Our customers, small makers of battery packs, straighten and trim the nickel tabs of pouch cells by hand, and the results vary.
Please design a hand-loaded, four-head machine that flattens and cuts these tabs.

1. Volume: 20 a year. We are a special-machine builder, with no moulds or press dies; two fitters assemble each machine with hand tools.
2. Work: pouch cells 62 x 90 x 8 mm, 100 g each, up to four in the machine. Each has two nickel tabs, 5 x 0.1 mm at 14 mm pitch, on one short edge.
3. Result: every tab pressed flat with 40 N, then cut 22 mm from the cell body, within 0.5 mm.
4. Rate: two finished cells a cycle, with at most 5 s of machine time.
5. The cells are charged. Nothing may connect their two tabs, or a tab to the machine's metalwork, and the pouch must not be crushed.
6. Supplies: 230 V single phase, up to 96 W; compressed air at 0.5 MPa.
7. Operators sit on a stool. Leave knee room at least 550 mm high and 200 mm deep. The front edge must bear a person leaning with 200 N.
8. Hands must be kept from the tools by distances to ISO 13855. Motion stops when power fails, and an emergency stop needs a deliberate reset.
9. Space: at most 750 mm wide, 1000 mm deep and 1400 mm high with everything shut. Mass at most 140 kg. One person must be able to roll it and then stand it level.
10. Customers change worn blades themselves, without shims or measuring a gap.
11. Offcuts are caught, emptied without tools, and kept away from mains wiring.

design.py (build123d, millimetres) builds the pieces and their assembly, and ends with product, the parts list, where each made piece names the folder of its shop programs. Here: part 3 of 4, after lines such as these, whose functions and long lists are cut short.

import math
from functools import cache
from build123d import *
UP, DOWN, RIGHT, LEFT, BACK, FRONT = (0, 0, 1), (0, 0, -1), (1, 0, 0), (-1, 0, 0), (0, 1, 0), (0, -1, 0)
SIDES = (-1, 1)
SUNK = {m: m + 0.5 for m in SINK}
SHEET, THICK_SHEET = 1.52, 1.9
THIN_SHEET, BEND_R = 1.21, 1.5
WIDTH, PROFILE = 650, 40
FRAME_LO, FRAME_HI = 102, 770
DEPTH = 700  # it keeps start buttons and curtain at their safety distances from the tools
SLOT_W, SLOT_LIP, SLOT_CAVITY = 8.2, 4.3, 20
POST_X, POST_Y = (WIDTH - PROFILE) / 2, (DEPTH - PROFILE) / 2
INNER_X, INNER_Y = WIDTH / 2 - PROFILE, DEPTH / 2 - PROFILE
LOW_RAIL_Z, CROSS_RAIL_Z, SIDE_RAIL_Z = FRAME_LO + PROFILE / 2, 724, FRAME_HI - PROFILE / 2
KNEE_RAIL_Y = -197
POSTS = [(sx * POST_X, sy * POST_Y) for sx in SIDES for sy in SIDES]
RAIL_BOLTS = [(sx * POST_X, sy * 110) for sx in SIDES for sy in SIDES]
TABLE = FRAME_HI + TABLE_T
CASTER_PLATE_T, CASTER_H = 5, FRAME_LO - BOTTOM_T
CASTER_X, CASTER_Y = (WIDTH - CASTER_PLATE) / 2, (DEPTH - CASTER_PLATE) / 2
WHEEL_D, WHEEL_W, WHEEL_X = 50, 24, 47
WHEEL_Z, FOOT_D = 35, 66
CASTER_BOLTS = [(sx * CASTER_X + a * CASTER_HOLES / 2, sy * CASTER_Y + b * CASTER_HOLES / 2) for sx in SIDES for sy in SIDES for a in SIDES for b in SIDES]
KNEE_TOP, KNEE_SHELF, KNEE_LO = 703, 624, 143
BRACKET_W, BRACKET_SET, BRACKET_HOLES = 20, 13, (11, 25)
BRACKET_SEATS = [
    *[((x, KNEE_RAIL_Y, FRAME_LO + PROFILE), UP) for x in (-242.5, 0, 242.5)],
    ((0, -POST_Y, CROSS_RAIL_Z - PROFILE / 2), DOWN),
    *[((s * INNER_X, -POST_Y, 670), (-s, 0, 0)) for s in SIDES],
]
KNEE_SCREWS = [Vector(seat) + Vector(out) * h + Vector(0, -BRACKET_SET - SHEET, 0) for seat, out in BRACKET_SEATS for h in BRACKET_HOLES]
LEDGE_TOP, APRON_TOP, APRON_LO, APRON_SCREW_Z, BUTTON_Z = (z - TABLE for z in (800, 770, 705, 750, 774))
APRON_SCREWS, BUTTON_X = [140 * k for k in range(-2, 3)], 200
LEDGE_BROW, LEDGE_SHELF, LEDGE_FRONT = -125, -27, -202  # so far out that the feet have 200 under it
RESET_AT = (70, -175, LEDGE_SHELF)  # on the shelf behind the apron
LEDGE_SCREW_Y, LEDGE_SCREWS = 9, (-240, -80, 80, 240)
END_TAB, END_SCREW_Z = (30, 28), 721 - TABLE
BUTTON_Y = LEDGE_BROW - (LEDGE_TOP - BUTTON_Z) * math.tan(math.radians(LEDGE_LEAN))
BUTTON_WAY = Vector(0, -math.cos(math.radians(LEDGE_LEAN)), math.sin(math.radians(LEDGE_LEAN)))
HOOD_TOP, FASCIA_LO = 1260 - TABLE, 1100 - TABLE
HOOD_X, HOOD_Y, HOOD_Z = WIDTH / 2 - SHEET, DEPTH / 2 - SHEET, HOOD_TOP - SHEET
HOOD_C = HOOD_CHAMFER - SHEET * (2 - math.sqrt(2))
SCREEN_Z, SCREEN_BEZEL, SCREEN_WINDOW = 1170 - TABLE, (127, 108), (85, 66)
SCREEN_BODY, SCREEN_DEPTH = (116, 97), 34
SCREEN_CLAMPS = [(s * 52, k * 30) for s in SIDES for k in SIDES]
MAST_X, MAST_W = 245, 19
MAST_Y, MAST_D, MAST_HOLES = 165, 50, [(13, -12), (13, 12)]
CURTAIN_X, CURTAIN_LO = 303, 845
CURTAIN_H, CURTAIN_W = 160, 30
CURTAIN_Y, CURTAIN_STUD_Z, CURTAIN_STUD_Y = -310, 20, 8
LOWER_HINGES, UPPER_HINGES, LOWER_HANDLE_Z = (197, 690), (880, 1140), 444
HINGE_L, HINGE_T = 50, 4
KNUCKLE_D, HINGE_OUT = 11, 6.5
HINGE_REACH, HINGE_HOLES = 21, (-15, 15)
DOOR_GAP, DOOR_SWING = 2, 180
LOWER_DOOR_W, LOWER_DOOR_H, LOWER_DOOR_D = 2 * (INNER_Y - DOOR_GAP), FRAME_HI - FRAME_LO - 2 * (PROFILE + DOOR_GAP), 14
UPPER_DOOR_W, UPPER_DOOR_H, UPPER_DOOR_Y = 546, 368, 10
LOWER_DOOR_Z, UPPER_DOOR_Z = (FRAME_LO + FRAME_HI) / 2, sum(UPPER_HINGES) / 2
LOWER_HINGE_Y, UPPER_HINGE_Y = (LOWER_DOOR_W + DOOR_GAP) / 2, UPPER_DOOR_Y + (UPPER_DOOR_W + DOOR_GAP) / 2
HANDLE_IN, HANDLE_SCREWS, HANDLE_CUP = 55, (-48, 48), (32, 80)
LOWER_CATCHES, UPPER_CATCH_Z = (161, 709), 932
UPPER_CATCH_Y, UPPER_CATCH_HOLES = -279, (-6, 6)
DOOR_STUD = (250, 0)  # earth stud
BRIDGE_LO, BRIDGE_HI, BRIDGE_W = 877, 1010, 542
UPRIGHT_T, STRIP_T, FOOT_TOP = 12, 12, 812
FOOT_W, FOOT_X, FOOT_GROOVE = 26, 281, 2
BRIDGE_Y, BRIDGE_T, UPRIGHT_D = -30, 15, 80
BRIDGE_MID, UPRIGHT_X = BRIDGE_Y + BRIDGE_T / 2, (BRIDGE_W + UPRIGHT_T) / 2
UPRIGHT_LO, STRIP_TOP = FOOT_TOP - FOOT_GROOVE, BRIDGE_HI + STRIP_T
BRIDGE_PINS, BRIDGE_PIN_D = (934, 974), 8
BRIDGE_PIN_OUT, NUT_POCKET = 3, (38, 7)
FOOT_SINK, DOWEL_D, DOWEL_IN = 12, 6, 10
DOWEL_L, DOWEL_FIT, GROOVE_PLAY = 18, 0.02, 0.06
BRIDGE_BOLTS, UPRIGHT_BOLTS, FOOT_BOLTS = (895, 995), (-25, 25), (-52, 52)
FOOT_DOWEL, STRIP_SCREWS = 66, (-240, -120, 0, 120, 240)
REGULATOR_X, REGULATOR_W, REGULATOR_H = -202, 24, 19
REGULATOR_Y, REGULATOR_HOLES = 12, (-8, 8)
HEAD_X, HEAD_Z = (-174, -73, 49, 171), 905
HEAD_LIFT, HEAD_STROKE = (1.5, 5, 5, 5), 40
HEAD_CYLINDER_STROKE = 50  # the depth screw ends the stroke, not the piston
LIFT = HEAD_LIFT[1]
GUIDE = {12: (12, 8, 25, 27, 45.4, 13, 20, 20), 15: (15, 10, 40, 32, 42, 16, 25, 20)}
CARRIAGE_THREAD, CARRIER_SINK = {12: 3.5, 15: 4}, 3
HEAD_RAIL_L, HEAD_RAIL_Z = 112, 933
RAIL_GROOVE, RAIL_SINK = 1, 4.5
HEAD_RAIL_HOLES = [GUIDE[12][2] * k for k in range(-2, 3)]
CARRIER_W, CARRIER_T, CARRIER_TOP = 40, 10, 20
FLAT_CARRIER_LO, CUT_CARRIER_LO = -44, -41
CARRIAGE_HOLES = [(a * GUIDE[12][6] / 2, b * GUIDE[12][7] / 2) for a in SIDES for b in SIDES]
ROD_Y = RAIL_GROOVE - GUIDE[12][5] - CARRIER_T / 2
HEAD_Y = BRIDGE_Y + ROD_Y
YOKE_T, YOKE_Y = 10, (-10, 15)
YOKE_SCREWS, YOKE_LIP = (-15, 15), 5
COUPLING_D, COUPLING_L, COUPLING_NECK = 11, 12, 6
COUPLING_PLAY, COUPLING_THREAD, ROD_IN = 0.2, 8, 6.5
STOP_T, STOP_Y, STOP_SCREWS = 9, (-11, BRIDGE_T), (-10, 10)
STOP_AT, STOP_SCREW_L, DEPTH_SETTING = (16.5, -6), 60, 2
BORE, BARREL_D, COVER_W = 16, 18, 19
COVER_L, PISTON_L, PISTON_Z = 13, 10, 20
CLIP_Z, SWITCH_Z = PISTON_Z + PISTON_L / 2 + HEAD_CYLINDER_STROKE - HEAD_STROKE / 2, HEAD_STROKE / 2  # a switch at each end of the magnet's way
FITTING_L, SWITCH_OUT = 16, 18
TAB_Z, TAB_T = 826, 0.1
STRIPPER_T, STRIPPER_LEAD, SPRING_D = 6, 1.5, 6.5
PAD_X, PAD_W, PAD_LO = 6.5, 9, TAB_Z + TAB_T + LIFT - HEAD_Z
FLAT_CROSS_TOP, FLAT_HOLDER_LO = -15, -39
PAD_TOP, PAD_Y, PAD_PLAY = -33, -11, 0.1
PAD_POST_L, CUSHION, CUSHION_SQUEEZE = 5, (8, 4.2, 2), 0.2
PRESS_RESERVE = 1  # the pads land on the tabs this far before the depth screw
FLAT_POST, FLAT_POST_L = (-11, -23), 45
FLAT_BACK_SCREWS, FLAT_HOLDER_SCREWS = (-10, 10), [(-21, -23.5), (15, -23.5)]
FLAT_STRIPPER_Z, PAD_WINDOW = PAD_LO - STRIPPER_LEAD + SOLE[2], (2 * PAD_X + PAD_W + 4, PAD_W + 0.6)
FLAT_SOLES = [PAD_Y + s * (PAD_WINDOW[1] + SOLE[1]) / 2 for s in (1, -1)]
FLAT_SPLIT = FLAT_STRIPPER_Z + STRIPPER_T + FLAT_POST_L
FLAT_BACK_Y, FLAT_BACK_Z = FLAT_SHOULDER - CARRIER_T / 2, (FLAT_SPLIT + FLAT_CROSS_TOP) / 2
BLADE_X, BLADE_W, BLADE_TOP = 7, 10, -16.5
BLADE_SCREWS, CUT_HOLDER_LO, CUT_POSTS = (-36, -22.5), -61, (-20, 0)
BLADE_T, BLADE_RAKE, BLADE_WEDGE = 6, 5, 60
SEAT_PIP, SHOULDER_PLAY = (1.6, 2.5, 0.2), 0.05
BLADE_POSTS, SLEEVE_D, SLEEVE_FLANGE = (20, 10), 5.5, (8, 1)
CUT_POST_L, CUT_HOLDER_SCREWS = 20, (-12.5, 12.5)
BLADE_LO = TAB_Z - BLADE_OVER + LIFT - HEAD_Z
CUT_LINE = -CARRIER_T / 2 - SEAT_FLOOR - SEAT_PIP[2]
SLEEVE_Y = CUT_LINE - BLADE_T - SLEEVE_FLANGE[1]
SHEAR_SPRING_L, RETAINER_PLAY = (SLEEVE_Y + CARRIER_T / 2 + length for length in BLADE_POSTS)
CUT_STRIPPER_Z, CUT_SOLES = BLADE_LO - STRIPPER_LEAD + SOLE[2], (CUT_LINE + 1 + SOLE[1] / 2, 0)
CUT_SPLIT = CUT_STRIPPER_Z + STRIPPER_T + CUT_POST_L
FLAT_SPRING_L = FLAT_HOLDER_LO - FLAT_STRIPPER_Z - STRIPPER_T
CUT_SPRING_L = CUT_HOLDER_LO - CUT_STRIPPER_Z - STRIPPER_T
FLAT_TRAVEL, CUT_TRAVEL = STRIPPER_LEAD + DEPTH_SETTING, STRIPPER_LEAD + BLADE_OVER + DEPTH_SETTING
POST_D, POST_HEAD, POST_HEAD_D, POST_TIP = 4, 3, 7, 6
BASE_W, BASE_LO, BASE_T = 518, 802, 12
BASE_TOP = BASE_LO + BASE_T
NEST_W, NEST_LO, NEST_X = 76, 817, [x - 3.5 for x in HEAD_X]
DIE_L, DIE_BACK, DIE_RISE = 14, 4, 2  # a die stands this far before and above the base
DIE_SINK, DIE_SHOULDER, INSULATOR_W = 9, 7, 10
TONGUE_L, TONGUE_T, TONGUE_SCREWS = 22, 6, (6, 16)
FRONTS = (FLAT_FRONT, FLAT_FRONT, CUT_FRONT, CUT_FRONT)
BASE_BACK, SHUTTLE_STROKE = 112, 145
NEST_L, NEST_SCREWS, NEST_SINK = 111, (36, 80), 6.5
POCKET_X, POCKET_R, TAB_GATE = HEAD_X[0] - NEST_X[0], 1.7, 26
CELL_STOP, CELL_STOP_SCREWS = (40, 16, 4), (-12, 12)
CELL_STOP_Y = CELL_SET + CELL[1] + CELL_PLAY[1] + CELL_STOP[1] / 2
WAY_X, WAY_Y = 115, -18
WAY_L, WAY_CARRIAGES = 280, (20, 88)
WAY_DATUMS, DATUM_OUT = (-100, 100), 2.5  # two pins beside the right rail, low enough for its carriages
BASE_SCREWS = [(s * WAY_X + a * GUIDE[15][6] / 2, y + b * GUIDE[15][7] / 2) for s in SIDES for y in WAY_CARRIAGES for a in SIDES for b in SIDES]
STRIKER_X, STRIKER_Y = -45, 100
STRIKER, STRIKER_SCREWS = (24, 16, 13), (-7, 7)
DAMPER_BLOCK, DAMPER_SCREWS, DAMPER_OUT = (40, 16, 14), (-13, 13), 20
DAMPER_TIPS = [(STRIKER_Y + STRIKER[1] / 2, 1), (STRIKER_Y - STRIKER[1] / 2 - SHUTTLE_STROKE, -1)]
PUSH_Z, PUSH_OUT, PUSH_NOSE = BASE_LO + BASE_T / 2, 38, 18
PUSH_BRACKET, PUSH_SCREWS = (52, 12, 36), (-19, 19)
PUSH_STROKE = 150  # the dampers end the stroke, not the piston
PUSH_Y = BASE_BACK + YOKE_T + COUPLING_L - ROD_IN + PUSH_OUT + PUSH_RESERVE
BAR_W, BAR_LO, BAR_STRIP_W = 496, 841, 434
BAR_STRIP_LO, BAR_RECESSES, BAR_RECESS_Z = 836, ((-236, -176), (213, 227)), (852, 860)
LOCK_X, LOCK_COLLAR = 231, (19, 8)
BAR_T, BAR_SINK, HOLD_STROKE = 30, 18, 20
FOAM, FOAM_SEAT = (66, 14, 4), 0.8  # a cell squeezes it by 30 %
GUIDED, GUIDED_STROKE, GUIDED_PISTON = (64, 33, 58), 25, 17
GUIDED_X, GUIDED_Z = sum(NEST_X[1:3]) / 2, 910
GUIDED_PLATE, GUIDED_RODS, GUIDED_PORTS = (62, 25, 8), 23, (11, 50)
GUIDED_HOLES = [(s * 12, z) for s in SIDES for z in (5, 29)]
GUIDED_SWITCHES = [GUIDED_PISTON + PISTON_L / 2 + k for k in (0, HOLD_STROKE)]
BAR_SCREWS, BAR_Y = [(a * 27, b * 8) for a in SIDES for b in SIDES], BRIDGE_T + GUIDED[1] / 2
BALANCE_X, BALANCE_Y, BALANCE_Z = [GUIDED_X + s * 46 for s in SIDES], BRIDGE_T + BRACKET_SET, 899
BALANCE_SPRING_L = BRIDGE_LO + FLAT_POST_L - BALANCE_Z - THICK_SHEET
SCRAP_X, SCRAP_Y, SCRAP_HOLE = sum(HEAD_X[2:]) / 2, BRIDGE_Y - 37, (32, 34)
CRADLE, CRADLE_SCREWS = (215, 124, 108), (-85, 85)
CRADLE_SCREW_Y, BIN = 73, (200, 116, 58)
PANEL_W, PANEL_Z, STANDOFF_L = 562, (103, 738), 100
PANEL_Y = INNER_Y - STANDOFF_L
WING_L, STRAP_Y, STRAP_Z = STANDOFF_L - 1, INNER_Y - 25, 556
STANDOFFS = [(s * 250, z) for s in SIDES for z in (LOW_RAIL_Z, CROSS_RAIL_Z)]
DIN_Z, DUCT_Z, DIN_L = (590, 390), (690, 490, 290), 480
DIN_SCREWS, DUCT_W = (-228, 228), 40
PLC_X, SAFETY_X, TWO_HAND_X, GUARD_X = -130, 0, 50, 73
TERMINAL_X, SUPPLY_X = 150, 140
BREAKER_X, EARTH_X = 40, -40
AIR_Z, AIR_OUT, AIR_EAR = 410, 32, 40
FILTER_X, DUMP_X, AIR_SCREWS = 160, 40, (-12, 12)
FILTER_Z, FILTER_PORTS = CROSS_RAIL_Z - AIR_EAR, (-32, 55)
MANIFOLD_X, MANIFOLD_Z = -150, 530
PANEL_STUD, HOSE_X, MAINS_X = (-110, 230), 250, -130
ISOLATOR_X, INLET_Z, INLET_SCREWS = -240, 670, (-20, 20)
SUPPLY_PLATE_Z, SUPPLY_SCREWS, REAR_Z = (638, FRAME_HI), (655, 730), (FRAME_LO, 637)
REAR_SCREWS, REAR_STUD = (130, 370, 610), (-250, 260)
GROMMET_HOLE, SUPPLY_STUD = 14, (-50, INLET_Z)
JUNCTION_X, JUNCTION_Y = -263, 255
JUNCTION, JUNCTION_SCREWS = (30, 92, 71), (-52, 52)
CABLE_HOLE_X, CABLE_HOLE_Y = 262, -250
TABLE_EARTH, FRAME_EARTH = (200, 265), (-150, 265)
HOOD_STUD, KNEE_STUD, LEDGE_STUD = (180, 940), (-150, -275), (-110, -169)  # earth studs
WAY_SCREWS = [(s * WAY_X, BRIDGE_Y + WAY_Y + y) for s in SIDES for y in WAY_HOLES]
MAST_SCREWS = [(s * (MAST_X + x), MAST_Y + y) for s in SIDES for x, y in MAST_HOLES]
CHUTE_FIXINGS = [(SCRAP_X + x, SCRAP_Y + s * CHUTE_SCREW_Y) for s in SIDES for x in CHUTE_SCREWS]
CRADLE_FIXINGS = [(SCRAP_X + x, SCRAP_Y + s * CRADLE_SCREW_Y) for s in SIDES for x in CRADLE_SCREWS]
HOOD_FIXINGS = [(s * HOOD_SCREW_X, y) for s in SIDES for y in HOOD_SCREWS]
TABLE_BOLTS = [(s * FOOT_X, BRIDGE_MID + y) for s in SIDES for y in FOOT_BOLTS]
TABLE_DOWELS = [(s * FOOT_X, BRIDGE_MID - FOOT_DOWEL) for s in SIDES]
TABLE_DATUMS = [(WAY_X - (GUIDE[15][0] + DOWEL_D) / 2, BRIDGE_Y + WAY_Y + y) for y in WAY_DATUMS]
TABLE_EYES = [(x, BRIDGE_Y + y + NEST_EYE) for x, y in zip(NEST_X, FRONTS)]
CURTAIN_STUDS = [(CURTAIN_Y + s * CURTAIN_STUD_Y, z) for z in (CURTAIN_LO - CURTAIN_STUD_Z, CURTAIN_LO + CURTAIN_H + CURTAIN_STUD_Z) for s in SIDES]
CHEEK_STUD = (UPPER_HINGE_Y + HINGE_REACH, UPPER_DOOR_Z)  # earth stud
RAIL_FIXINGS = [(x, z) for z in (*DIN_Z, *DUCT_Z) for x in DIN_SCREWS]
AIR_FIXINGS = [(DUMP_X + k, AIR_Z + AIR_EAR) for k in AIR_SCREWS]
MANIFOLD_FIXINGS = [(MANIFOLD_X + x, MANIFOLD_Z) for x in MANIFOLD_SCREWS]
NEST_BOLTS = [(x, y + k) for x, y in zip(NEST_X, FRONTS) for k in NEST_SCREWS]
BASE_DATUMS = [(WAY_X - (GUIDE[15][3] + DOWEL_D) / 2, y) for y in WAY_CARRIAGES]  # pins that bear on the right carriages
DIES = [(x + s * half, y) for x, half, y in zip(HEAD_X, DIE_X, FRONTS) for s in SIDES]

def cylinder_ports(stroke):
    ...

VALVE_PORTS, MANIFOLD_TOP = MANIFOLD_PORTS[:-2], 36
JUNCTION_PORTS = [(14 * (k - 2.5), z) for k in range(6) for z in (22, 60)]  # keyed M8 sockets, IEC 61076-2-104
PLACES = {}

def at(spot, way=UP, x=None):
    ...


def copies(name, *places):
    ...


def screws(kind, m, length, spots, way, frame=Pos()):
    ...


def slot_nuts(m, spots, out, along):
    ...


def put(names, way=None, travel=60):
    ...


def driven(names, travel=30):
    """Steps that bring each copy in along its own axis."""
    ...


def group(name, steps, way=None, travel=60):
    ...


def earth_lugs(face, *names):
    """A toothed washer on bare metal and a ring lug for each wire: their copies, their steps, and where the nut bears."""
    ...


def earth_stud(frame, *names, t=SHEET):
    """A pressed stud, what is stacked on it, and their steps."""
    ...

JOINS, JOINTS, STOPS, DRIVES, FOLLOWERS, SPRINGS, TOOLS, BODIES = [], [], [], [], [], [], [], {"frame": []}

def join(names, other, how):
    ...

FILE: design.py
def frame_steps():
    """The frame with its slot nuts, closed by blind joints: a screw's head slides in the slot and is tightened through a key hole."""
    side_rails = {(s, z): copies("Side rail", at((s * POST_X, -INNER_Y, z), BACK, RIGHT)) for z in (LOW_RAIL_Z, SIDE_RAIL_Z) for s in SIDES}

    def cross_rail(name, y, z, way, travel):
        steps = [put(copies("Cross rail", at((-INNER_X, y, z), RIGHT, BACK)))]
        nuts = [n for seat, out in BRACKET_SEATS if seat[1] == y and out in (UP, DOWN) and abs(seat[2] - z) == PROFILE / 2 for n in slot_nuts(5, [seat], out, RIGHT)]
        nuts += slot_nuts(6, [(x, INNER_Y, z) for x, level in STANDOFFS if level == z and y == POST_Y], FRONT, RIGHT)
        nuts += slot_nuts(4, [(FILTER_X + x, DEPTH / 2, z) for x in AIR_SCREWS if (y, z) == (POST_Y, CROSS_RAIL_Z)], BACK, RIGHT)
        steps += [put(nuts, RIGHT, 2 * INNER_X)] * bool(nuts)
        return group(name, steps + driven([n for s in SIDES for n in screws("Button", 8, 20, [(s * (INNER_X + SLOT_LIP), y, z)], (s, 0, 0))]), way, travel)

    steps = []
    for s in SIDES:
        nuts = slot_nuts(6, [(x, y, FRAME_LO) for x, y in RAIL_BOLTS if x * s > 0], DOWN, BACK)
        steps += group(f"low side rail {s}", [put(side_rails[s, LOW_RAIL_Z]), put(nuts, BACK, 2 * INNER_Y)], UP if s > 0 else None)
    steps += cross_rail("knee rail", KNEE_RAIL_Y, LOW_RAIL_Z, FRONT, 160)
    for x, y in POSTS:
        s = 1 if x > 0 else -1
        if y < 0:
            nuts = slot_nuts(5, [(x, -INNER_Y, z) for z in LOWER_CATCHES], BACK, UP) + slot_nuts(5, [(x, -DEPTH / 2, TABLE + END_SCREW_Z)], FRONT, UP)
            nuts += [n for seat, out in BRACKET_SEATS if out == (-s, 0, 0) for n in slot_nuts(5, [seat], out, UP)]
        else:
            nuts = slot_nuts(5, [(s * WIDTH / 2, y, z + k) for z in LOWER_HINGES for k in HINGE_HOLES], (s, 0, 0), UP)
            nuts += slot_nuts(5, [(x, DEPTH / 2, z) for z in (*SUPPLY_SCREWS, *REAR_SCREWS)], BACK, UP)
        steps += group(f"post {x:.0f} {y:.0f}", [put(copies("Post", Pos(x, y, FRAME_LO))), put(nuts, UP, FRAME_HI - FRAME_LO)], (0, y / POST_Y, 0))
    for y in (-POST_Y, POST_Y):
        steps += cross_rail(f"low cross rail {y:.0f}", y, LOW_RAIL_Z, DOWN, 60) + cross_rail(f"top cross rail {y:.0f}", y, CROSS_RAIL_Z, UP, 90)
    for s in SIDES:
        nuts = slot_nuts(6, [(x, y, FRAME_HI) for x, y in RAIL_BOLTS if x * s > 0], UP, BACK)
        ends = [n for k in SIDES for n in screws("Button", 8, 20, [(s * POST_X, k * (INNER_Y + SLOT_LIP), SIDE_RAIL_Z)], (0, k, 0))]
        steps += group(f"top side rail {s}", [put(side_rails[s, SIDE_RAIL_Z]), put(nuts, BACK, 2 * INNER_Y), *driven(ends)], UP)
    steps += [put(copies("Bottom plate", Pos(0, 0, CASTER_H)), DOWN, 30)]
    steps += driven(screws("Countersunk", 8, 20, POSTS, DOWN, Pos(0, 0, CASTER_H)) + screws("Countersunk", 6, 20, RAIL_BOLTS, DOWN, Pos(0, 0, CASTER_H)))
    for sx in SIDES:
        for sy in SIDES:
            caster = at((sx * CASTER_X, sy * CASTER_Y, 0), UP, (-sx, 0, 0))
            steps += [put(copies("Caster body", caster) + copies("Caster wheel", caster * at((WHEEL_X, 0, WHEEL_Z), BACK)) + copies("Caster foot", caster), DOWN, 30)]
    bolts = screws("Countersunk", 6, 12, CASTER_BOLTS, DOWN, Pos(0, 0, CASTER_H - CASTER_PLATE_T))
    for way in SIDES:  # each goes in sideways over the skirt, then up
        batch = [bolt for bolt, (_, y) in zip(bolts, CASTER_BOLTS) if way * (y - math.copysign(CASTER_Y, y)) > 0]
        steps += [{"put": batch, "path": [[0, 0, -14], [0, 20 * way, 0], [0, 0, -CASTER_H]]}]
    _, earthed, seat = earth_lugs(at((*FRAME_EARTH, FRAME_LO), UP, RIGHT), "frame")
    return steps + earthed + driven(screws("Button", 4, 8, [(0, 0)], UP, seat))


def panel_steps():
    """The electrical plate: controls on its back, behind the screwed rear panel, and the valves on its front."""
    face = PANEL_Y - THICK_SHEET
    plate = copies("Electrical plate", at((0, PANEL_Y, PANEL_Z[0]), FRONT, RIGHT))
    stud, _, steps = earth_stud(at((PANEL_STUD[0], face, PANEL_STUD[1]), BACK, RIGHT), "plate", t=THICK_SHEET)
    nuts = copies("Clinch nut M4", *[at((x, face, z), FRONT) for x, z in RAIL_FIXINGS], *[at((x, PANEL_Y, z), BACK) for x, z in AIR_FIXINGS + MANIFOLD_FIXINGS])
    trim = copies("Edge trim", Pos(0, PANEL_Y - THICK_SHEET / 2, PANEL_Z[1]))
    join(nuts + stud, plate, "press")
    join(trim, plate, "clamp")
    rails = copies("Mounting rail", *[at((0, PANEL_Y, z), BACK, RIGHT) for z in DIN_Z])
    ducts, covers = (copies(name, *[at((0, PANEL_Y, z), BACK, RIGHT) for z in DUCT_Z]) for name in ("Wiring duct", "Duct cover"))
    for duct, cover in zip(ducts, covers):
        join([cover], [duct], "clamp")  # it snaps on by beads that aren't drawn
    grommets = copies("Grommet", at((HOSE_X, face, FILTER_Z), BACK), *[at((s * (PANEL_W / 2 - THICK_SHEET), STRAP_Y, STRAP_Z), (s, 0, 0)) for s in SIDES])
    steps = [put(plate), *driven(nuts, 15), *steps, put(trim, UP, 20), *driven(grommets, 20), put(ducts, BACK)]
    rows = ((("Controller", PLC_X), ("Safety relay", SAFETY_X), ("Two-hand relay", TWO_HAND_X), ("Curtain relay", GUARD_X), ("Terminal strip", TERMINAL_X)), (("Earth terminals", EARTH_X), ("Breaker", BREAKER_X), ("Power supply", SUPPLY_X)))
    for rail, z, row in zip(rails, DIN_Z, rows):
        modules = [copies(name, at((x, PANEL_Y, z), BACK, RIGHT))[0] for name, x in row]
        join(modules, [rail], "clamp")
        steps += group(rail.lower(), [put([rail]), put(modules, RIGHT, DIN_L + 20)], BACK, 110)  # each also clips on and off from the front, by a catch that isn't drawn
    steps += driven(screws("Button", 4, 6, [(x, PANEL_Y + 1, z) for z in DIN_Z for x in DIN_SCREWS], BACK) + screws("Button", 4, 6, [(x, PANEL_Y + 1.5, z) for z in DUCT_Z for x in DIN_SCREWS], BACK), 50)
    steps += [put(copies("Dump valve", Pos(DUMP_X, face, AIR_Z)) + copies("Valve manifold", Pos(MANIFOLD_X, face, MANIFOLD_Z)), FRONT)]
    steps += driven(screws("Button", 4, 8, [(x, face - 2, z) for x, z in AIR_FIXINGS], FRONT), 80)
    steps += driven(screws("Cap", 4, 12, [(x, face - 8, z) for x, z in MANIFOLD_FIXINGS], FRONT), 60)
    steps += driven(copies("Speed controller", *[at((MANIFOLD_X + x, face + y, MANIFOLD_Z + MANIFOLD_TOP), UP, FRONT) for x, y in VALVE_PORTS]))
    steps += [put(covers, BACK)]
    standoffs = copies("Standoff", *[at((x, INNER_Y, z), FRONT, RIGHT) for x, z in STANDOFFS])
    return [*driven(standoffs), *group("electrical plate", steps, UP, 700), *driven(screws("Button", 6, 12, [(x, face, z) for x, z in STANDOFFS], FRONT))]


def knee_steps():
    brackets = copies("Panel bracket", *[at(seat, out, Vector(BACK).cross(Vector(out))) for seat, out in BRACKET_SEATS])
    panel, (stud, _, earthed) = copies("Knee panel", Pos(0, 0, KNEE_SHELF)), earth_stud(at((*KNEE_STUD, KNEE_SHELF), UP, BACK), "knee panel")
    join(stud, panel, "press")
    steps = [put(panel), *earthed]
    for bracket, place in zip(brackets, PLACES["Panel bracket"]):
        nuts = copies("Clinch nut M4", *[place * at((0, THICK_SHEET - BRACKET_SET, z), BACK) for z in BRACKET_HOLES])
        join(nuts, [bracket], "press")
        steps += group(bracket.lower(), [put([bracket]), *driven(nuts, 15)], BACK, 20)
    steps += driven(screws("Button", 4, 6, KNEE_SCREWS, FRONT))
    bolts = [n for seat, out in BRACKET_SEATS for n in screws("Button", 5, 10, [Vector(seat) + Vector(out) * THICK_SHEET], out)]
    ways_in = [{"put": [bolt], "path": [list(Vector(out) * 20), [0, 60, 0], [0, 0, FRAME_HI]]} for bolt, (_, out) in zip(bolts, BRACKET_SEATS)]
    return [{"group": "knee panel", "steps": steps}, {"put": ["@knee panel"], "path": [[0, 45, 0], [WIDTH + 20, 0, 0]]}, *ways_in]


def table_steps():
    top, under = Pos(0, 0, TABLE), Pos(0, 0, FRAME_HI - THIN_SHEET)
    steps = [put(copies("Table", top)), put(copies("Chute half", *[at((SCRAP_X, SCRAP_Y, FRAME_HI), UP, (s, 0, 0)) for s in SIDES]), DOWN)]
    steps += [put(copies("Cable bush", *[top * Pos(s * CABLE_HOLE_X, CABLE_HOLE_Y) for s in SIDES]), UP, 30)]
    steps += driven(screws("Button", 4, 8, CHUTE_FIXINGS, DOWN, under), 60)
    cradle = copies("Bin cradle", Pos(SCRAP_X, SCRAP_Y, FRAME_HI))
    steps += [put(cradle, DOWN), *driven(screws("Button", 4, 8, CRADLE_FIXINGS, DOWN, under), 120)]
    steps += [put(copies("Cell sensor", *[top * Pos(x, y) for x, y in TABLE_EYES]), DOWN, 40), *driven(copies("Thin nut M8x1", *[at((x, y, FRAME_HI), DOWN) for x, y in TABLE_EYES]))]
    _, earthed, seat = earth_lugs(at((*TABLE_EARTH, FRAME_HI), DOWN, RIGHT), "table")
    steps += earthed + driven(screws("Button", 4, 8, [(0, 0)], UP, seat))
    bin_at = (SCRAP_X - CRADLE[0] / 2 - BEND_R + BIN[0] / 2, SCRAP_Y, FRAME_HI - CRADLE[2] + THIN_SHEET)
    BODIES["bin"] = scrap_bin = copies("Scrap bin", Pos(bin_at))
    JOINTS.append({"name": "bin", "type": "slide", "on": "frame", "moves": "bin", "at": bin_at, "axis": RIGHT, "range": [0, 150], "comes_out": True, "after": {"right lower door": 90}})
    STOPS.append({"joint": "bin", "at": 0, "between": scrap_bin + cradle})
    bolts = screws("Cap", 8, 20, POSTS, UP, Pos(0, 0, TABLE - SUNK[8])) + screws("Cap", 6, 20, RAIL_BOLTS, UP, Pos(0, 0, TABLE - SUNK[6]))
    steps = [*group("table", steps, UP, 130), *driven(bolts), put(scrap_bin, RIGHT, 350)]
    steps += [put(copies("Mast", *[at((s * MAST_X, MAST_Y, TABLE), UP, (s, 0, 0)) for s in SIDES]) + copies("Junction box", top * Pos(JUNCTION_X, JUNCTION_Y)), UP)]
    steps += driven(screws("Button", 4, 8, MAST_SCREWS, UP, top * Pos(0, 0, SHEET)))
    steps += driven(copies("Sensor plug", *[at((JUNCTION_X + JUNCTION[0] / 2, JUNCTION_Y + y, TABLE + z), RIGHT) for y, z in JUNCTION_PORTS]))
    return steps + driven(screws("Cap", 4, 12, [(JUNCTION_X, JUNCTION_Y + y, TABLE + 4) for y in JUNCTION_SCREWS], UP), 90)


def round_cylinder(name, frame, tip, stroke, wall, clips):
    """A cylinder with its nut, coupling, hose fittings and switches: its copies, what moves, and the steps once its mount is there."""
    barrel, rod = copies(f"{name} cylinder", frame), copies(f"{name} rod", tip)
    locknut, coupling = copies("Thin nut M6", tip * Pos(0, 0, ROD_IN)), copies("Coupling", tip * Pos(0, 0, ROD_IN - COUPLING_L - YOKE_T))
    axis, ports = frame.z_axis.direction, frame.y_axis.direction
    steps = [put(barrel + rod, axis, 130), *driven(copies("Nose nut", frame * at((0, 0, -wall), DOWN)), 130), put(locknut, -axis, 30), put(coupling, -axis, 30)]
    steps += driven(copies("Hose fitting", *[frame * at((0, COVER_W / 2, z), BACK) for z in cylinder_ports(stroke)]))
    for z, offsets in clips:
        clip = copies("Switch clip", frame * Pos(0, 0, z))
        switches = copies("Reed switch", *[frame * Pos(0, SWITCH_OUT, z + k) for k in offsets])
        join(clip, barrel, "clamp")
        join(switches, clip, "clamp")
        steps += [put(clip, ports, 40), put(switches, ports, 40)]
    return barrel, rod, rod + locknut + coupling, steps


def air_drive(joint, barrel, rod, speed):
    # Bore 16 at 0.5 MPa: 100 N out, 86 N in
    DRIVES.append({"joint": joint, "by": barrel + rod, "rated": 86, "peak": 100, "speed": speed, "brake": False})


PUSH_FRAME = at((0, BRIDGE_Y + PUSH_Y, PUSH_Z), BACK, DOWN)
PUSH_CLIPS = [(PISTON_Z + PISTON_L / 2 + PUSH_STROKE / 2 + s * (SHUTTLE_STROKE / 2 - SWITCH_Z), (s * SWITCH_Z,)) for s in SIDES]

def shuttle_steps():
    table, level = Pos(0, BRIDGE_Y, TABLE), lambda z: Pos(0, BRIDGE_Y, z)
    datums = copies("Dowel 6x18", *[Pos(x, y, TABLE + DATUM_OUT - DOWEL_L) for x, y in TABLE_DATUMS])
    join(datums, ["Table-1"], "press")
    steps = [*driven(datums), put(copies("Shuttle rail", *[table * at((s * WAY_X, WAY_Y), UP, BACK) for s in SIDES]), UP)]
    steps += driven(screws("Cap", 3, 12, WAY_SCREWS, UP, Pos(0, 0, TABLE + GUIDE[15][1] - RAIL_SINK)))
    moving = copies("Shuttle carriage", *[table * at((s * WAY_X, y), UP, BACK) for s in SIDES for y in WAY_CARRIAGES])
    steps += [put(list(moving), FRONT, WAY_L)]
    dampers = []
    for y, s in DAMPER_TIPS:
        tip = table * at((STRIKER_X, y, DAMPER_BLOCK[2] / 2), (0, s, 0), RIGHT)
        dampers += copies("Damper", tip)
        unit = [put(copies("Damper block", table * Pos(STRIKER_X, y + s * DAMPER_OUT))), *driven(dampers[-1:], 50)]
        steps += group(f"damper {s}", unit, UP) + driven(screws("Cap", 4, 16, [(STRIKER_X + x, y + s * DAMPER_OUT, DAMPER_BLOCK[2] - SUNK[4]) for x in DAMPER_SCREWS], UP, table))
        steps += driven(copies("Thin nut M8x1", tip * Pos(0, 0, DAMPER_OUT + DAMPER_BLOCK[1] / 2)), 15)

    base, striker = copies("Fixture base", level(BASE_LO)), copies("Striker", level(BASE_LO) * Pos(STRIKER_X, STRIKER_Y))
    rear = at((0, BRIDGE_Y + BASE_BACK, PUSH_Z), BACK, RIGHT)
    yoke, dies = copies("Yoke", rear), [level(BASE_TOP) * Pos(x, y) for x, y in DIES]
    insulators = copies("Anvil insulator", *dies[:4]) + copies("Blade insulator", *dies[4:])
    tops = [die * Pos(0, -DIE_BACK, DIE_RISE) for die in dies]
    lower_tools, datums = copies("Anvil", *tops[:4]) + copies("Lower blade", *tops[4:]), copies("Dowel 6x18", *[level(BASE_TOP - DOWEL_L) * Pos(spot) for spot in BASE_DATUMS])
    fixings = [n for die in dies for n in screws("Cap", 3, 10, [(0, y, DIE_RISE - SUNK[3]) for y in TONGUE_SCREWS], UP, die) + screws("Cap", 3, 10, [(0, -DIE_BACK - DIE_L / 2, DIE_SINK - BASE_T)], DOWN, die)]
    fixings += screws("Cap", 4, 16, [(STRIKER_X + x, STRIKER_Y, -SUNK[4]) for x in STRIKER_SCREWS], UP, level(BASE_TOP)) + screws("Cap", 4, 12, [(x, 0, YOKE_T - SUNK[4]) for x in YOKE_SCREWS], UP, rear)
    bushes = copies("Lock bush", *[level(BASE_TOP) * Pos(s * LOCK_X, BAR_Y) for s in SIDES])
    steps += group("fixture base", [put(base), put(bushes + datums, UP), put(striker, DOWN), put(yoke, BACK), put(insulators, UP), put(lower_tools, UP), *driven(fixings)], UP)
    base_screws, plate = screws("Cap", 3, 12, BASE_SCREWS, UP, level(BASE_TOP - SUNK[3])), copies("Nest plate", level(BASE_TOP))
    seats = [level(TAB_Z) * Pos(x, y) for x, y in zip(HEAD_X, FRONTS)]
    nests, stops = copies("Nest", *[p * Pos(-POCKET_X, 0, NEST_LO - TAB_Z) for p in seats]), copies("Cell stop", *[p * Pos(0, CELL_STOP_Y) for p in seats])
    nest_screws = screws("Cap", 4, 12, NEST_BOLTS, UP, level(TAB_Z - NEST_SINK)) + [n for p in seats for n in screws("Button", 4, 12, [(x, CELL_STOP_Y, CELL_STOP[2]) for x in CELL_STOP_SCREWS], UP, p)]
    cells = copies("Cell", *seats)
    steps += [*driven(base_screws), put(plate, UP), put(nests, UP), put(stops, UP), *driven(nest_screws), put(cells, UP)]
    join(bushes + datums, base, "press")
    for cell, nest in zip(cells, nests):
        join([cell], [nest], "rests")

    bracket = table * Pos(0, PUSH_Y - PUSH_BRACKET[1] / 2)
    barrel, rod, pushed, fitted = round_cylinder("Shuttle", PUSH_FRAME, rear * Pos(0, 0, YOKE_T + COUPLING_L - ROD_IN), PUSH_STROKE, PUSH_BRACKET[1], PUSH_CLIPS)
    steps += group("shuttle cylinder", [put(copies("Cylinder bracket", bracket)), *fitted], UP) + driven(screws("Cap", 5, 45, [(x, 0, PUSH_BRACKET[2]) for x in PUSH_SCREWS], UP, bracket), 60)
    BODIES["shuttle"] = moving + base + striker + yoke + insulators + lower_tools + fixings + base_screws + plate + bushes + datums + nests + stops + nest_screws + cells + pushed
    JOINTS.append({"name": "shuttle", "type": "slide", "on": "frame", "moves": "shuttle", "at": (0, BRIDGE_Y + BASE_BACK, PUSH_Z), "axis": FRONT, "range": [0, SHUTTLE_STROKE], "after": {**HEADS_UP, "hold-down": HOLD_STROKE}})
    STOPS.extend({"joint": "shuttle", "at": end, "between": striker + [damper]} for end, damper in zip((0, SHUTTLE_STROKE), dampers))
    air_drive("shuttle", barrel, rod, 200)
    TOOLS.append({"on": plate[0], "at": (0, BRIDGE_Y + BAR_Y, TAB_Z), "payload_kg": 0.4})
    return steps


HEADS_UP = {f"head {k + 1}": HEAD_STROKE - lift for k, lift in enumerate(HEAD_LIFT)}
HEADS_DOWN = {f"head {k + 1}": -lift for k, lift in enumerate(HEAD_LIFT)}


def stripper(k, head, piece, z, travel, posts, post_length, spring_name, spring_length, guide, cross, die, rows):
    """The sprung foot that lands on the tabs ahead of the tools: its springs, and the steps once its guide is there."""
    name, top = f"stripper {k + 1}", z + STRIPPER_T
    foot = copies(piece, head * Pos(0, 0, z))
    pins = copies(f"Shoulder screw 4x{post_length}", *[head * Pos(x, y, top + post_length) for x, y in posts])
    coils = copies(spring_name, *[head * Pos(x, y, top) for x, y in posts])
    soles = copies("Stripper sole", *[head * Pos(0, y, z) for y in rows])
    if k < 2:
        soles += copies("Tip sole", head * Pos(*posts[0], z))
    join(soles, foot, "glue")
    BODIES[name] = foot + soles + pins
    JOINTS.append({"name": name, "type": "slide", "on": f"head {k + 1}", "moves": name, "at": (head * Pos(*posts[0], top + post_length)).position, "axis": UP, "range": [0, travel]})
    STOPS.extend({"joint": name, "at": end, "between": pins[:1] + other} for end, other in ((0, guide), (travel, cross)))
    FOLLOWERS.append({"joint": name, "between": [soles[0], f"{die}-{2 * (k % 2) + 1}"], "toward": -1})
    SPRINGS.extend({"copy": coil, "from": [name, (head * Pos(x, y, top)).position], "to": [f"head {k + 1}", (head * Pos(x, y, top + spring_length)).position]} for coil, (x, y) in zip(coils, posts))
    return coils, [put(coils, DOWN, 50), put(foot, DOWN, 50), put(pins, UP, 60), put(soles, DOWN, 20)]


def flattening_tool(k, head):
    plate, cross, holder = copies("Flattening carrier", head), copies("Flattening block", head * Pos(0, 0, FLAT_SPLIT)), copies("Pad holder", head * Pos(0, 0, FLAT_SPLIT))
    pads = copies("Pad", *[head * Pos(s * PAD_X, PAD_Y, PAD_LO) for s in SIDES])
    cushions = copies("Pad cushion", *[head * Pos(s * PAD_X, PAD_Y, PAD_TOP) for s in SIDES])
    pad_screws = copies(f"Shoulder screw 4x{PAD_POST_L}", *[head * Pos(s * PAD_X, PAD_Y, PAD_TOP + PAD_POST_L) for s in SIDES])
    holder_screws = screws("Cap", 4, 16, [(x, y, FLAT_HOLDER_LO + SUNK[4]) for x, y in FLAT_HOLDER_SCREWS], DOWN, head)
    back_screws = screws("Cap", 4, 12, [(x, CARRIER_T / 2 - SUNK[4], FLAT_BACK_Z) for x in FLAT_BACK_SCREWS], BACK, head)
    coils, sprung = stripper(k, head, "Pad stripper", FLAT_STRIPPER_Z, FLAT_TRAVEL, [FLAT_POST], FLAT_POST_L, "Pad spring", FLAT_SPRING_L, holder, cross, "Anvil", FLAT_SOLES)
    STOPS.append({"joint": f"head {k + 1}", "at": -HEAD_LIFT[k], "between": [pads[0], f"Anvil-{2 * k + 1}"]})  # with the tab between them
    TOOLS.append({"on": pads[0], "at": (head * Pos(0, PAD_Y, PAD_LO)).position, "payload_kg": 0})
    steps = [put(holder), put(cushions, DOWN), put(pads, DOWN), *driven(pad_screws), *sprung, put(cross, UP), *driven(holder_screws, 70), put(plate, BACK), *driven(back_screws)]
    return plate + cross + holder + pads + cushions + pad_screws + holder_screws + back_screws + coils, steps


def sprung_blade(k, head, x, seat):
    """A blade on its two shoulder screws, the lower with the spring, the upper as a retainer: what stays on the head, and the steps."""
    blade = copies("Blade", head * at((x, CUT_LINE, BLADE_LO), FRONT, RIGHT))
    name, number = blade[0].lower().replace("-", " "), blade[0].rpartition("-")[2]
    bushes = copies("Insulating bush", *[head * at((x, CUT_LINE - BLADE_T, z), FRONT) for z in BLADE_SCREWS])
    posts = [copies(f"Shoulder screw 4x{length}", head * at((x, -CARRIER_T / 2 - length, z), FRONT))[0] for length, z in zip(BLADE_POSTS, BLADE_SCREWS)]
    foot = head * at((x, SLEEVE_Y, BLADE_SCREWS[0]), FRONT)
    coil = copies("Shear spring", foot)
    swing = [round(math.degrees(gap / arm), 2) for gap, arm in ((-SEAT_PIP[2], BLADE_TOP - CUT_CARRIER_LO), (RETAINER_PLAY, BLADE_TOP - BLADE_SCREWS[1] + POST_HEAD_D / 2))]
    BODIES[name] = blade + bushes
    JOINTS.append({"name": name, "type": "hinge", "on": f"head {k + 1}", "moves": name, "at": (head * Pos(x, CUT_LINE, BLADE_TOP)).position, "axis": LEFT, "range": swing})
    STOPS.extend({"joint": name, "at": end, "between": pair} for end, pair in zip(swing, (blade + seat, [bushes[1], posts[1]])))
    FOLLOWERS.append({"joint": name, "between": [blade[0], f"Lower blade-{number}"], "toward": -1})
    SPRINGS.append({"copy": coil[0], "from": [name, foot.position], "to": [f"head {k + 1}", (foot * Pos(0, 0, SHEAR_SPRING_L)).position]})
    return posts + coil, [put(blade, FRONT), put(bushes, FRONT), put(coil, FRONT), put(posts, FRONT)]


def cutting_tool(k, head):
    plate, cross, guide = copies("Cutting carrier", head), copies("Cutting block", head * Pos(0, 0, CUT_SPLIT)), copies("Post guide", head * Pos(0, 0, CUT_SPLIT))
    seat = copies("Blade seat", head * at((0, -CARRIER_T / 2, 0), FRONT, RIGHT))
    join(seat, plate, "glue")  # epoxy, so that it stays when the blades are changed; their screws take its load
    guide_screws = screws("Cap", 3, 25, [(x, 0, CUT_HOLDER_LO + SUNK[3]) for x in CUT_HOLDER_SCREWS], DOWN, head)
    coils, sprung = stripper(k, head, "Blade stripper", CUT_STRIPPER_Z, CUT_TRAVEL, [(x, 0) for x in CUT_POSTS], CUT_POST_L, "Blade spring", CUT_SPRING_L, guide, cross, "Lower blade", CUT_SOLES)
    TOOLS.append({"on": plate[0], "at": (head * Pos(0, CUT_LINE, BLADE_LO)).position, "payload_kg": 0})
    parts, steps = plate + cross + guide + seat + guide_screws + coils, [put(guide), *sprung, put(cross, UP), put(plate, UP), *driven(guide_screws, 60), put(seat, FRONT)]
    for s in SIDES:
        held, fitted = sprung_blade(k, head, s * BLADE_X, seat)
        parts, steps = parts + held, steps + fitted
    return parts, steps


def hold_down_steps():
    middle = Pos(0, BRIDGE_Y + BAR_Y, 0)
    body, slide, bar = copies("Guided cylinder", middle * Pos(GUIDED_X, 0, GUIDED_Z)), copies("Guided slide", middle * Pos(GUIDED_X, 0, BRIDGE_LO)), copies("Hold-down bar", middle * Pos(0, 0, BAR_LO))
    pins, pads = copies("Lock pin", *[middle * Pos(s * LOCK_X, 0, BAR_LO) for s in SIDES]), copies("Foam pad", *[middle * Pos(x, 0, BAR_STRIP_LO + FOAM_SEAT) for x in NEST_X])
    bolts, back = screws("Cap", 5, 30, [(GUIDED_X + x, y, BAR_STRIP_LO + BAR_SINK) for x, y in BAR_SCREWS], DOWN, middle), middle * Pos(GUIDED_X, GUIDED[1] / 2, GUIDED_Z)
    switches = copies("Reed switch", *[back * Pos(GUIDED_RODS, 0, z) for z in GUIDED_SWITCHES])
    join(pins, bar, "press")
    join(pads, bar, "glue")
    join(switches, body, "clamp")
    feet = [Pos(x, BRIDGE_Y + BALANCE_Y, BALANCE_Z + THICK_SHEET) for x in BALANCE_X]
    tops = [foot * Pos(0, 0, BALANCE_SPRING_L) for foot in feet]
    brackets = copies("Panel bracket", *[foot * Pos(0, 0, -THICK_SHEET) for foot in feet])
    coils, posts = copies("Balance spring", *feet), copies(f"Shoulder screw 4x{FLAT_POST_L}", *tops)
    SPRINGS.extend({"copy": coil, "from": ["frame", foot.position], "to": ["hold-down", top.position]} for coil, foot, top in zip(coils, feet, tops))
    BODIES["hold-down"] = slide + bar + pins + pads + bolts + posts + coils
    JOINTS.append({"name": "hold-down", "type": "slide", "on": "frame", "moves": "hold-down", "at": (GUIDED_X, BRIDGE_Y + BAR_Y, BRIDGE_LO), "axis": UP, "range": [0, HOLD_STROKE]})
    STOPS.extend([{"joint": "hold-down", "at": 0, "between": [pins[0], "Lock bush-1"]}, {"joint": "hold-down", "at": HOLD_STROKE, "between": slide + body}])
    DRIVES.append({"joint": "hold-down", "by": body + slide, "rated": 75, "peak": 100, "speed": 80, "brake": False})
    steps = group("hold-down", [put(bar), put(pins, DOWN), put(pads, DOWN), put(body + slide, UP), *driven(bolts, 60)], BACK)
    steps += driven(screws("Cap", 4, 40, [(x, 0, z) for x, z in GUIDED_HOLES], BACK, back), 60)
    bracket_screws = screws("Button", 5, 8, [(x, BRIDGE_T + THICK_SHEET, BALANCE_Z + z) for x in BALANCE_X for z in BRACKET_HOLES], BACK, Pos(0, BRIDGE_Y, 0))
    steps += [put(brackets, BACK), *driven(bracket_screws), put(coils, UP), *driven(posts, 60)]
    return steps + [put(switches, BACK), *driven(copies("Hose fitting", *[back * at((0, 0, z), BACK) for z in GUIDED_PORTS]))]


def bridge_steps():
    bridge = Pos(0, BRIDGE_Y, 0)
    steps = [put(copies("Bridge plate", bridge * Pos(0, 0, BRIDGE_LO)))]
    for s in SIDES:
        side = at((0, BRIDGE_MID, 0), UP, (s, 0, 0))
        upright, pins = copies("Upright", side * Pos(BRIDGE_W / 2, 0, UPRIGHT_LO)), copies("Dowel 8x14", *[at((s * (BRIDGE_W / 2 - BRIDGE_PIN_OUT), BRIDGE_Y - BRIDGE_PIN_D / 2, z), (s, 0, 0)) for z in BRIDGE_PINS])
        join(pins, upright, "press")
        foot, dowel = copies("Bridge foot", side * Pos(FOOT_X, 0, TABLE)), copies("Dowel 6x18", side * Pos(UPRIGHT_X, 0, UPRIGHT_LO - DOWEL_IN))
        join(dowel, foot, "press")
        leg = [put(foot), put(dowel, UP), put(upright, UP), put(pins, (-s, 0, 0), 20), *driven(screws("Cap", 6, 25, [(UPRIGHT_X, y, TABLE + FOOT_SINK) for y in UPRIGHT_BOLTS], DOWN, side), 50)]
        steps += group(f"leg {s}", leg, (s, 0, 0)) + driven(screws("Cap", 6, 20, [(BRIDGE_W / 2 + UPRIGHT_T - SUNK[6], 0, z) for z in BRIDGE_BOLTS], RIGHT, side), 40)
    steps += [put(copies("Head rail", *[bridge * at((x, RAIL_GROOVE, HEAD_RAIL_Z), FRONT, UP) for x in HEAD_X]), FRONT)]
    steps += driven(screws("Cap", 3, 10, [(x, RAIL_GROOVE - GUIDE[12][1] + RAIL_SINK, HEAD_RAIL_Z + z) for x in HEAD_X for z in HEAD_RAIL_HOLES], FRONT, bridge))
    top = Pos(0, BRIDGE_Y, BRIDGE_HI)
    strip = [put(copies("Top strip", top))]
    for k, (x, lift) in enumerate(zip(HEAD_X, HEAD_LIFT)):
        name, head, under = f"head {k + 1}", Pos(x, HEAD_Y, HEAD_Z - LIFT + lift), Pos(x, BRIDGE_Y, BRIDGE_LO)
        stop_screw = copies("Depth screw", at((x + STOP_AT[0], BRIDGE_Y + STOP_AT[1], HEAD_Z - LIFT + CARRIER_TOP - STOP_SCREW_L - PRESS_RESERVE * (k < 2)), DOWN))
        stop = [put(copies("Thin nut M4", under * at((*STOP_AT, -STOP_T), DOWN, BACK))), *driven(stop_screw, 70), put(copies("Stop block", under), UP, 70)]
        steps += group(f"stop {k + 1}", stop, DOWN) + driven(screws("Cap", 4, 16, [(u, BRIDGE_T / 2, -STOP_T) for u in STOP_SCREWS], DOWN, under))
        carriage, yoke = copies("Head carriage", head * at((0, RAIL_GROOVE - ROD_Y, 0), FRONT, UP)), copies("Yoke", head * Pos(0, 0, CARRIER_TOP))
        tool, built = (flattening_tool if k < 2 else cutting_tool)(k, head)
        yoke_screws = screws("Cap", 4, 12, [(u, 0, CARRIER_TOP + YOKE_T - SUNK[4]) for u in YOKE_SCREWS], UP, head)
        carriage_screws = screws("Cap", 3, 10, [(u, CARRIER_SINK - CARRIER_T / 2, z) for u, z in CARRIAGE_HOLES], FRONT, head)
        steps += [put(carriage, UP, 140), *group(name, [*built, put(yoke, UP), *driven(yoke_screws)], FRONT), *driven(carriage_screws, 40)]
        barrel, rod, pushed, fitted = round_cylinder("Head", Pos(x, HEAD_Y, STRIP_TOP), head * Pos(0, 0, CARRIER_TOP + YOKE_T + COUPLING_L - ROD_IN), HEAD_CYLINDER_STROKE, STRIP_T - NUT_POCKET[1], ((CLIP_Z, (-SWITCH_Z, SWITCH_Z)),))
        strip += fitted
        BODIES[name] = carriage + tool + yoke + yoke_screws + carriage_screws + pushed
        JOINTS.append({"name": name, "type": "slide", "on": "frame", "moves": name, "at": head.position, "axis": UP, "range": [-lift, HEAD_STROKE - lift]})
        STOPS.extend([{"joint": name, "at": -lift, "between": yoke + stop_screw}] * (k >= 2) + [{"joint": name, "at": HEAD_STROKE - lift, "between": rod + barrel}])
        air_drive(name, barrel, rod, 150 if k < 2 else 250)
    regulator = top * Pos(REGULATOR_X, REGULATOR_Y, STRIP_T)
    strip += [put(copies("Flattening regulator", regulator), UP), *driven(screws("Cap", 3, 25, [(x, 0, REGULATOR_H - SUNK[3]) for x in REGULATOR_HOLES], UP, regulator))]
    steps += group("top strip", strip, FRONT, 100) + driven(screws("Cap", 5, 16, [(x, BRIDGE_T / 2, STRIP_T - SUNK[5]) for x in STRIP_SCREWS], UP, top)) + hold_down_steps()
    dowels = copies("Dowel 6x18", *[Pos(x, y, TABLE - DOWEL_IN) for x, y in TABLE_DOWELS])
    join(dowels, ["Table-1"], "press")
    return [*driven(dowels, 50), *group("bridge", steps, UP, 100), *driven(screws("Cap", 6, 25, TABLE_BOLTS, UP, Pos(0, 0, FOOT_TOP - FOOT_SINK)), 50)]


def hood_steps():
    top = Pos(0, 0, TABLE)
    cheeks = copies("Left cheek", top * Pos(-HOOD_X, 0)) + copies("Right cheek", top * Pos(HOOD_X, 0))
    back, fascia = copies("Hood back", top * at((0, DEPTH / 2, 0), FRONT, RIGHT)), copies("Fascia", top * Pos(0, -HOOD_Y, FASCIA_LO))
    roof, inset = copies("Roof", top * Pos(0, 0, HOOD_Z)), 2 * HOOD_C / 3
    corners = [copies("Hood corner", *[top * at((sx * (HOOD_X - inset), sy * (HOOD_Y - inset), HOOD_Z - inset), (sx, sy, 1), (-sx, -sy, 2)) for sy in SIDES]) for sx in SIDES]
    for cheek, pair in zip(cheeks, corners):  # TIG, on the outside, dressed flush
        join(back + fascia + roof + pair, [cheek], "weld")
    join(back + fascia + corners[0] + corners[1], roof, "weld")
    stud, _, earthed = earth_stud(at((HOOD_STUD[0], DEPTH / 2, HOOD_STUD[1]), FRONT, DOWN), "hood")
    join(stud, back, "press")
    steps = [put(back), put(cheeks, FRONT), put(fascia, FRONT), put(roof, UP), *driven(corners[0] + corners[1]), *earthed]
    for s, cheek in zip(SIDES, cheeks):
        inward = (-s, 0, 0)
        nuts = copies("Clinch nut M5", *[at((s * HOOD_X, UPPER_HINGE_Y + HINGE_REACH, z + k), inward) for z in UPPER_HINGES for k in HINGE_HOLES])
        studs = copies("Stud M4x8", *[at((s * WIDTH / 2, y, z), inward) for y, z in CURTAIN_STUDS])
        stud, _, earthed = earth_stud(at((s * WIDTH / 2, *CHEEK_STUD), inward, DOWN), f"cheek {s}")
        join(nuts + studs + stud, [cheek], "press")
        steps += [*driven(nuts, 60), put(studs, (s, 0, 0), 15), *earthed]
        catch = at((s * HOOD_X, UPPER_CATCH_Y, UPPER_CATCH_Z), inward, BACK)
        steps += [put(copies("Upper catch", catch), inward), *driven(screws("Cap", 4, 20, [(x, 0, 14.5) for x in UPPER_CATCH_HOLES], UP, catch))]
        steps += driven(copies("Dome nut M4", *[catch * at((x, 0, -SHEET), DOWN, RIGHT) for x in UPPER_CATCH_HOLES]), 15)
        bar = at((s * CURTAIN_X, CURTAIN_Y, CURTAIN_LO), UP, (s, 0, 0))
        brackets = copies("Curtain bracket", bar * Pos(0, 0, CURTAIN_H), bar * at((0, 0, 0), DOWN, RIGHT))
        curtain = [put(copies("Curtain sender" if s < 0 else "Curtain receiver", bar)), *driven(brackets, 50), *driven(copies("Thin nut M12x1", bar * at((0, 0, -THICK_SHEET), DOWN, BACK)), 50)]
        steps += group(f"curtain {s}", curtain, inward) + driven(copies("Nut M4", *[at((s * (HOOD_X - THICK_SHEET), y, z), inward, UP) for y, z in CURTAIN_STUDS]), 5)
    screen = top * at((0, -DEPTH / 2, SCREEN_Z), FRONT, RIGHT)
    clamps = [screen * at((x, y, -SCREEN_DEPTH), DOWN, (x, 0, 0)) for x, y in SCREEN_CLAMPS]
    steps += [put(copies("Touchscreen", screen) + copies("Screen glass", screen), FRONT), *driven(copies("Screen clamp", *clamps), 50), *driven([n for c in clamps for n in screws("Cap", 4, 10, [(0, 0, 2)], UP, c)])]
    return [*group("hood", steps, UP, 500), *driven(screws("Button", 5, 10, HOOD_FIXINGS, UP, top * Pos(0, 0, SHEET)), 20)]


def door_steps():
    steps = []
    for s, side in zip(SIDES, ("left", "right")):
        out, inward = (s, 0, 0), (-s, 0, 0)
        spots = [(s * POST_X, -INNER_Y, z) for z in LOWER_CATCHES]
        catches = [copies(name, at(spot, BACK, out))[0] for name, spot in zip(("Plain catch", "Lower catch"), spots)]
        steps += [put(catches, BACK, 30), *driven(screws("Cap", 5, 25, spots, BACK, Pos(0, 18, 0)), 35)]
        doors = (
            ("lower", f"{side.capitalize()} door", LOWER_DOOR_W, 0, LOWER_DOOR_Z, LOWER_HANDLE_Z, LOWER_HINGE_Y, LOWER_HINGES, catches[0], 12),
            ("upper", "Upper door", UPPER_DOOR_W, UPPER_DOOR_Y, UPPER_DOOR_Z, UPPER_DOOR_Z, UPPER_HINGE_Y, UPPER_HINGES, f"Upper catch-{1 + (s > 0)}", 8),
        )
        for level, piece, w, y, z, handle_z, hinge_y, hinges, catch, screw_length in doors:
            name, leaf = f"{side} {level} door", copies(piece, at((s * WIDTH / 2, y, z), inward, BACK))
            grip = at((s * WIDTH / 2, y + HANDLE_IN - w / 2, handle_z), inward, BACK)
            handle, handle_screws = copies("Handle", grip), screws("Button", 4, 6, [(0, v, SHEET) for v in HANDLE_SCREWS], UP, grip)
            holes = [(hinge_y - HINGE_REACH, h + k) for h in hinges for k in HINGE_HOLES]
            nuts, leaf_screws = copies("Clinch nut M5", *[at((s * HOOD_X, *hole), inward) for hole in holes]), screws("Countersunk", 5, 8, [(s * (WIDTH / 2 + HINGE_T), *hole) for hole in holes], out)
            stud, stack, earthed = earth_stud(at((s * WIDTH / 2, y + DOOR_STUD[0], z), inward, UP if level == "lower" else DOWN), name)
            join(nuts + stud, leaf, "press")
            knuckles = [at((s * WIDTH / 2, hinge_y, h), (0, 0, s), out) for h in hinges]
            fixed, swinging = copies("Frame leaf", *knuckles), copies("Door leaf", *knuckles)
            built = [put(leaf), *driven(nuts, 15), *earthed, put(handle, out), *driven(handle_screws), *[put(list(pair), out) for pair in zip(fixed, swinging)], *driven(leaf_screws)]
            steps += group(name, built, out) + driven(screws("Countersunk", 5, screw_length, [(s * (WIDTH / 2 + HINGE_T), v + 2 * HINGE_REACH, h) for v, h in holes], out))
            BODIES[name] = leaf + handle + handle_screws + nuts + leaf_screws + stud + stack + swinging
            # A hand swings it; shut, its magnets hold it with 30 N in all
            JOINTS.append({"name": name, "type": "hinge", "on": "frame", "moves": name, "at": (s * (WIDTH / 2 + HINGE_OUT), hinge_y, z), "axis": (0, 0, s), "range": [0, DOOR_SWING], "holds_by": "hand"})
            STOPS.append({"joint": name, "at": 0, "between": leaf + [catch]})
    return steps


CONSOLE = Pos(0, -DEPTH / 2, TABLE)
BUTTONS = [CONSOLE * at((x, BUTTON_Y, BUTTON_Z), BUTTON_WAY, RIGHT) for x in (-BUTTON_X, 0, BUTTON_X)]
RESET = CONSOLE * Pos(RESET_AT)


def console_steps():
    ledge, ends = copies("Ledge", CONSOLE), [copies(f"{side} ledge end", CONSOLE * at((s * WIDTH / 2, 0, 0), RIGHT, BACK))[0] for s, side in zip(SIDES, ("Left", "Right"))]
    stud, _, earthed = earth_stud(CONSOLE * at((*LEDGE_STUD, LEDGE_SHELF), DOWN, BACK), "ledge")
    nuts = copies("Clinch nut M5", *[CONSOLE * at((x, LEDGE_FRONT + SHEET, APRON_SCREW_Z), BACK) for x in APRON_SCREWS])
    join(ends, ledge, "weld")
    join(nuts + stud, ledge, "press")
    steps = [put(ledge), put(ends[:1], LEFT), put(ends[1:], RIGHT), *driven(nuts, 15), *earthed]
    for button, kind in zip((*BUTTONS, RESET), ("Start", "Stop", "Start", "Reset")):
        way = button.z_axis.direction
        steps += [put(copies(f"{kind} ring", button) + copies(f"{kind} cap", button), way), put(copies(f"{kind} contacts", button), -way, 20)]
    steps = group("ledge", steps, FRONT) + driven(screws("Button", 4, 8, [(x, LEDGE_SCREW_Y, SHEET) for x in LEDGE_SCREWS], UP, CONSOLE))
    steps += driven(screws("Button", 5, 10, [(s * POST_X, -SHEET, END_SCREW_Z) for s in SIDES], FRONT, CONSOLE))
    return steps + [put(copies("Apron", CONSOLE), FRONT, 220), *driven(screws("Button", 5, 8, [(x, LEDGE_FRONT - SHEET, APRON_SCREW_Z) for x in APRON_SCREWS], FRONT, CONSOLE))]


FILTER = at((FILTER_X, DEPTH / 2 + SHEET, FILTER_Z), UP, LEFT)
AIR_INLET = FILTER * at((FILTER_PORTS[1], -AIR_OUT, 0), RIGHT)


def rear_steps():
    """Isolator, air shut-off, pressure knob, gauge and bowl are outside, under the table's rear edge."""
    outside = DEPTH / 2 + SHEET
    plate, panel = (copies(name, at((0, outside, z[0]), FRONT, RIGHT)) for name, z in (("Supply plate", SUPPLY_PLATE_Z), ("Rear panel", REAR_Z)))
    mains, isolator = (at((x, outside, INLET_Z), BACK, RIGHT) for x in (MAINS_X, ISOLATOR_X))
    nuts = copies("Clinch nut M3", *[mains * at((x, 0, -SHEET), DOWN) for x in INLET_SCREWS])
    inlet, boot = copies("Mains inlet", mains), copies("Inlet boot", mains)
    stud, _, earthed = earth_stud(at((REAR_STUD[0], outside, REAR_STUD[1]), FRONT, RIGHT), "rear panel")
    main_stud, _, main_earth = earth_stud(at((SUPPLY_STUD[0], outside, SUPPLY_STUD[1]), FRONT, LEFT), "inlet", "terminals")
    join(nuts + main_stud, plate, "press")
    join(stud, panel, "press")
    join(boot, inlet, "clamp")
    steps = [put(plate), *driven(nuts, 15), *main_earth, put(inlet + copies("Isolator knob", isolator) + copies("Grommet", at((HOSE_X, DEPTH / 2, FILTER_Z), BACK)), BACK)]
    steps += [*driven(screws("Button", 3, 8, [(x, 0, 3) for x in INLET_SCREWS], UP, mains)), put(copies("Isolator", isolator) + boot, FRONT)]
    steps = group("supply plate", steps, BACK, 80) + group("rear panel", [put(panel), *earthed], BACK)
    steps += driven(screws("Button", 5, 10, [(s * POST_X, outside, z) for s in SIDES for z in (*SUPPLY_SCREWS, *REAR_SCREWS)], BACK))
    steps += group("air unit", [put(copies("Air unit", FILTER)), *driven(copies("Air inlet", AIR_INLET))], BACK)
    return steps + driven(screws("Button", 4, 12, [(x, -2, AIR_EAR) for x in AIR_SCREWS], FRONT, FILTER), 80)


# Hoses and cables. Ties on adhesive bases hold them every 150 mm, and are left out

def cable(d, finish, *corners):
    """Straight runs between corners, bent to 3.5 diameters."""
    points = [Vector(c) for c in corners]
    ways = [(b - a).normalized() for a, b in zip(points, points[1:])]
    through = [(points[0], ways[0])]
    for corner, before, after in zip(points[1:], ways, ways[1:]):
        turn = math.radians(before.get_angle(after))
        reach, middle = 3.5 * d * math.tan(turn / 2), (before + after).normalized()
        if turn > 0.01:
            through += [(corner - before * reach, before), (corner + (after - before).normalized() * (3.5 * d * (1 / math.cos(turn / 2) - 1)), middle), (corner + after * reach, after)]
    through.append((points[-1], ways[-1]))
    return {"d": d, "finish": finish, "through": [["frame", [round(v, 2) for v in p], [round(v, 4) for v in w]] for p, w in through]}
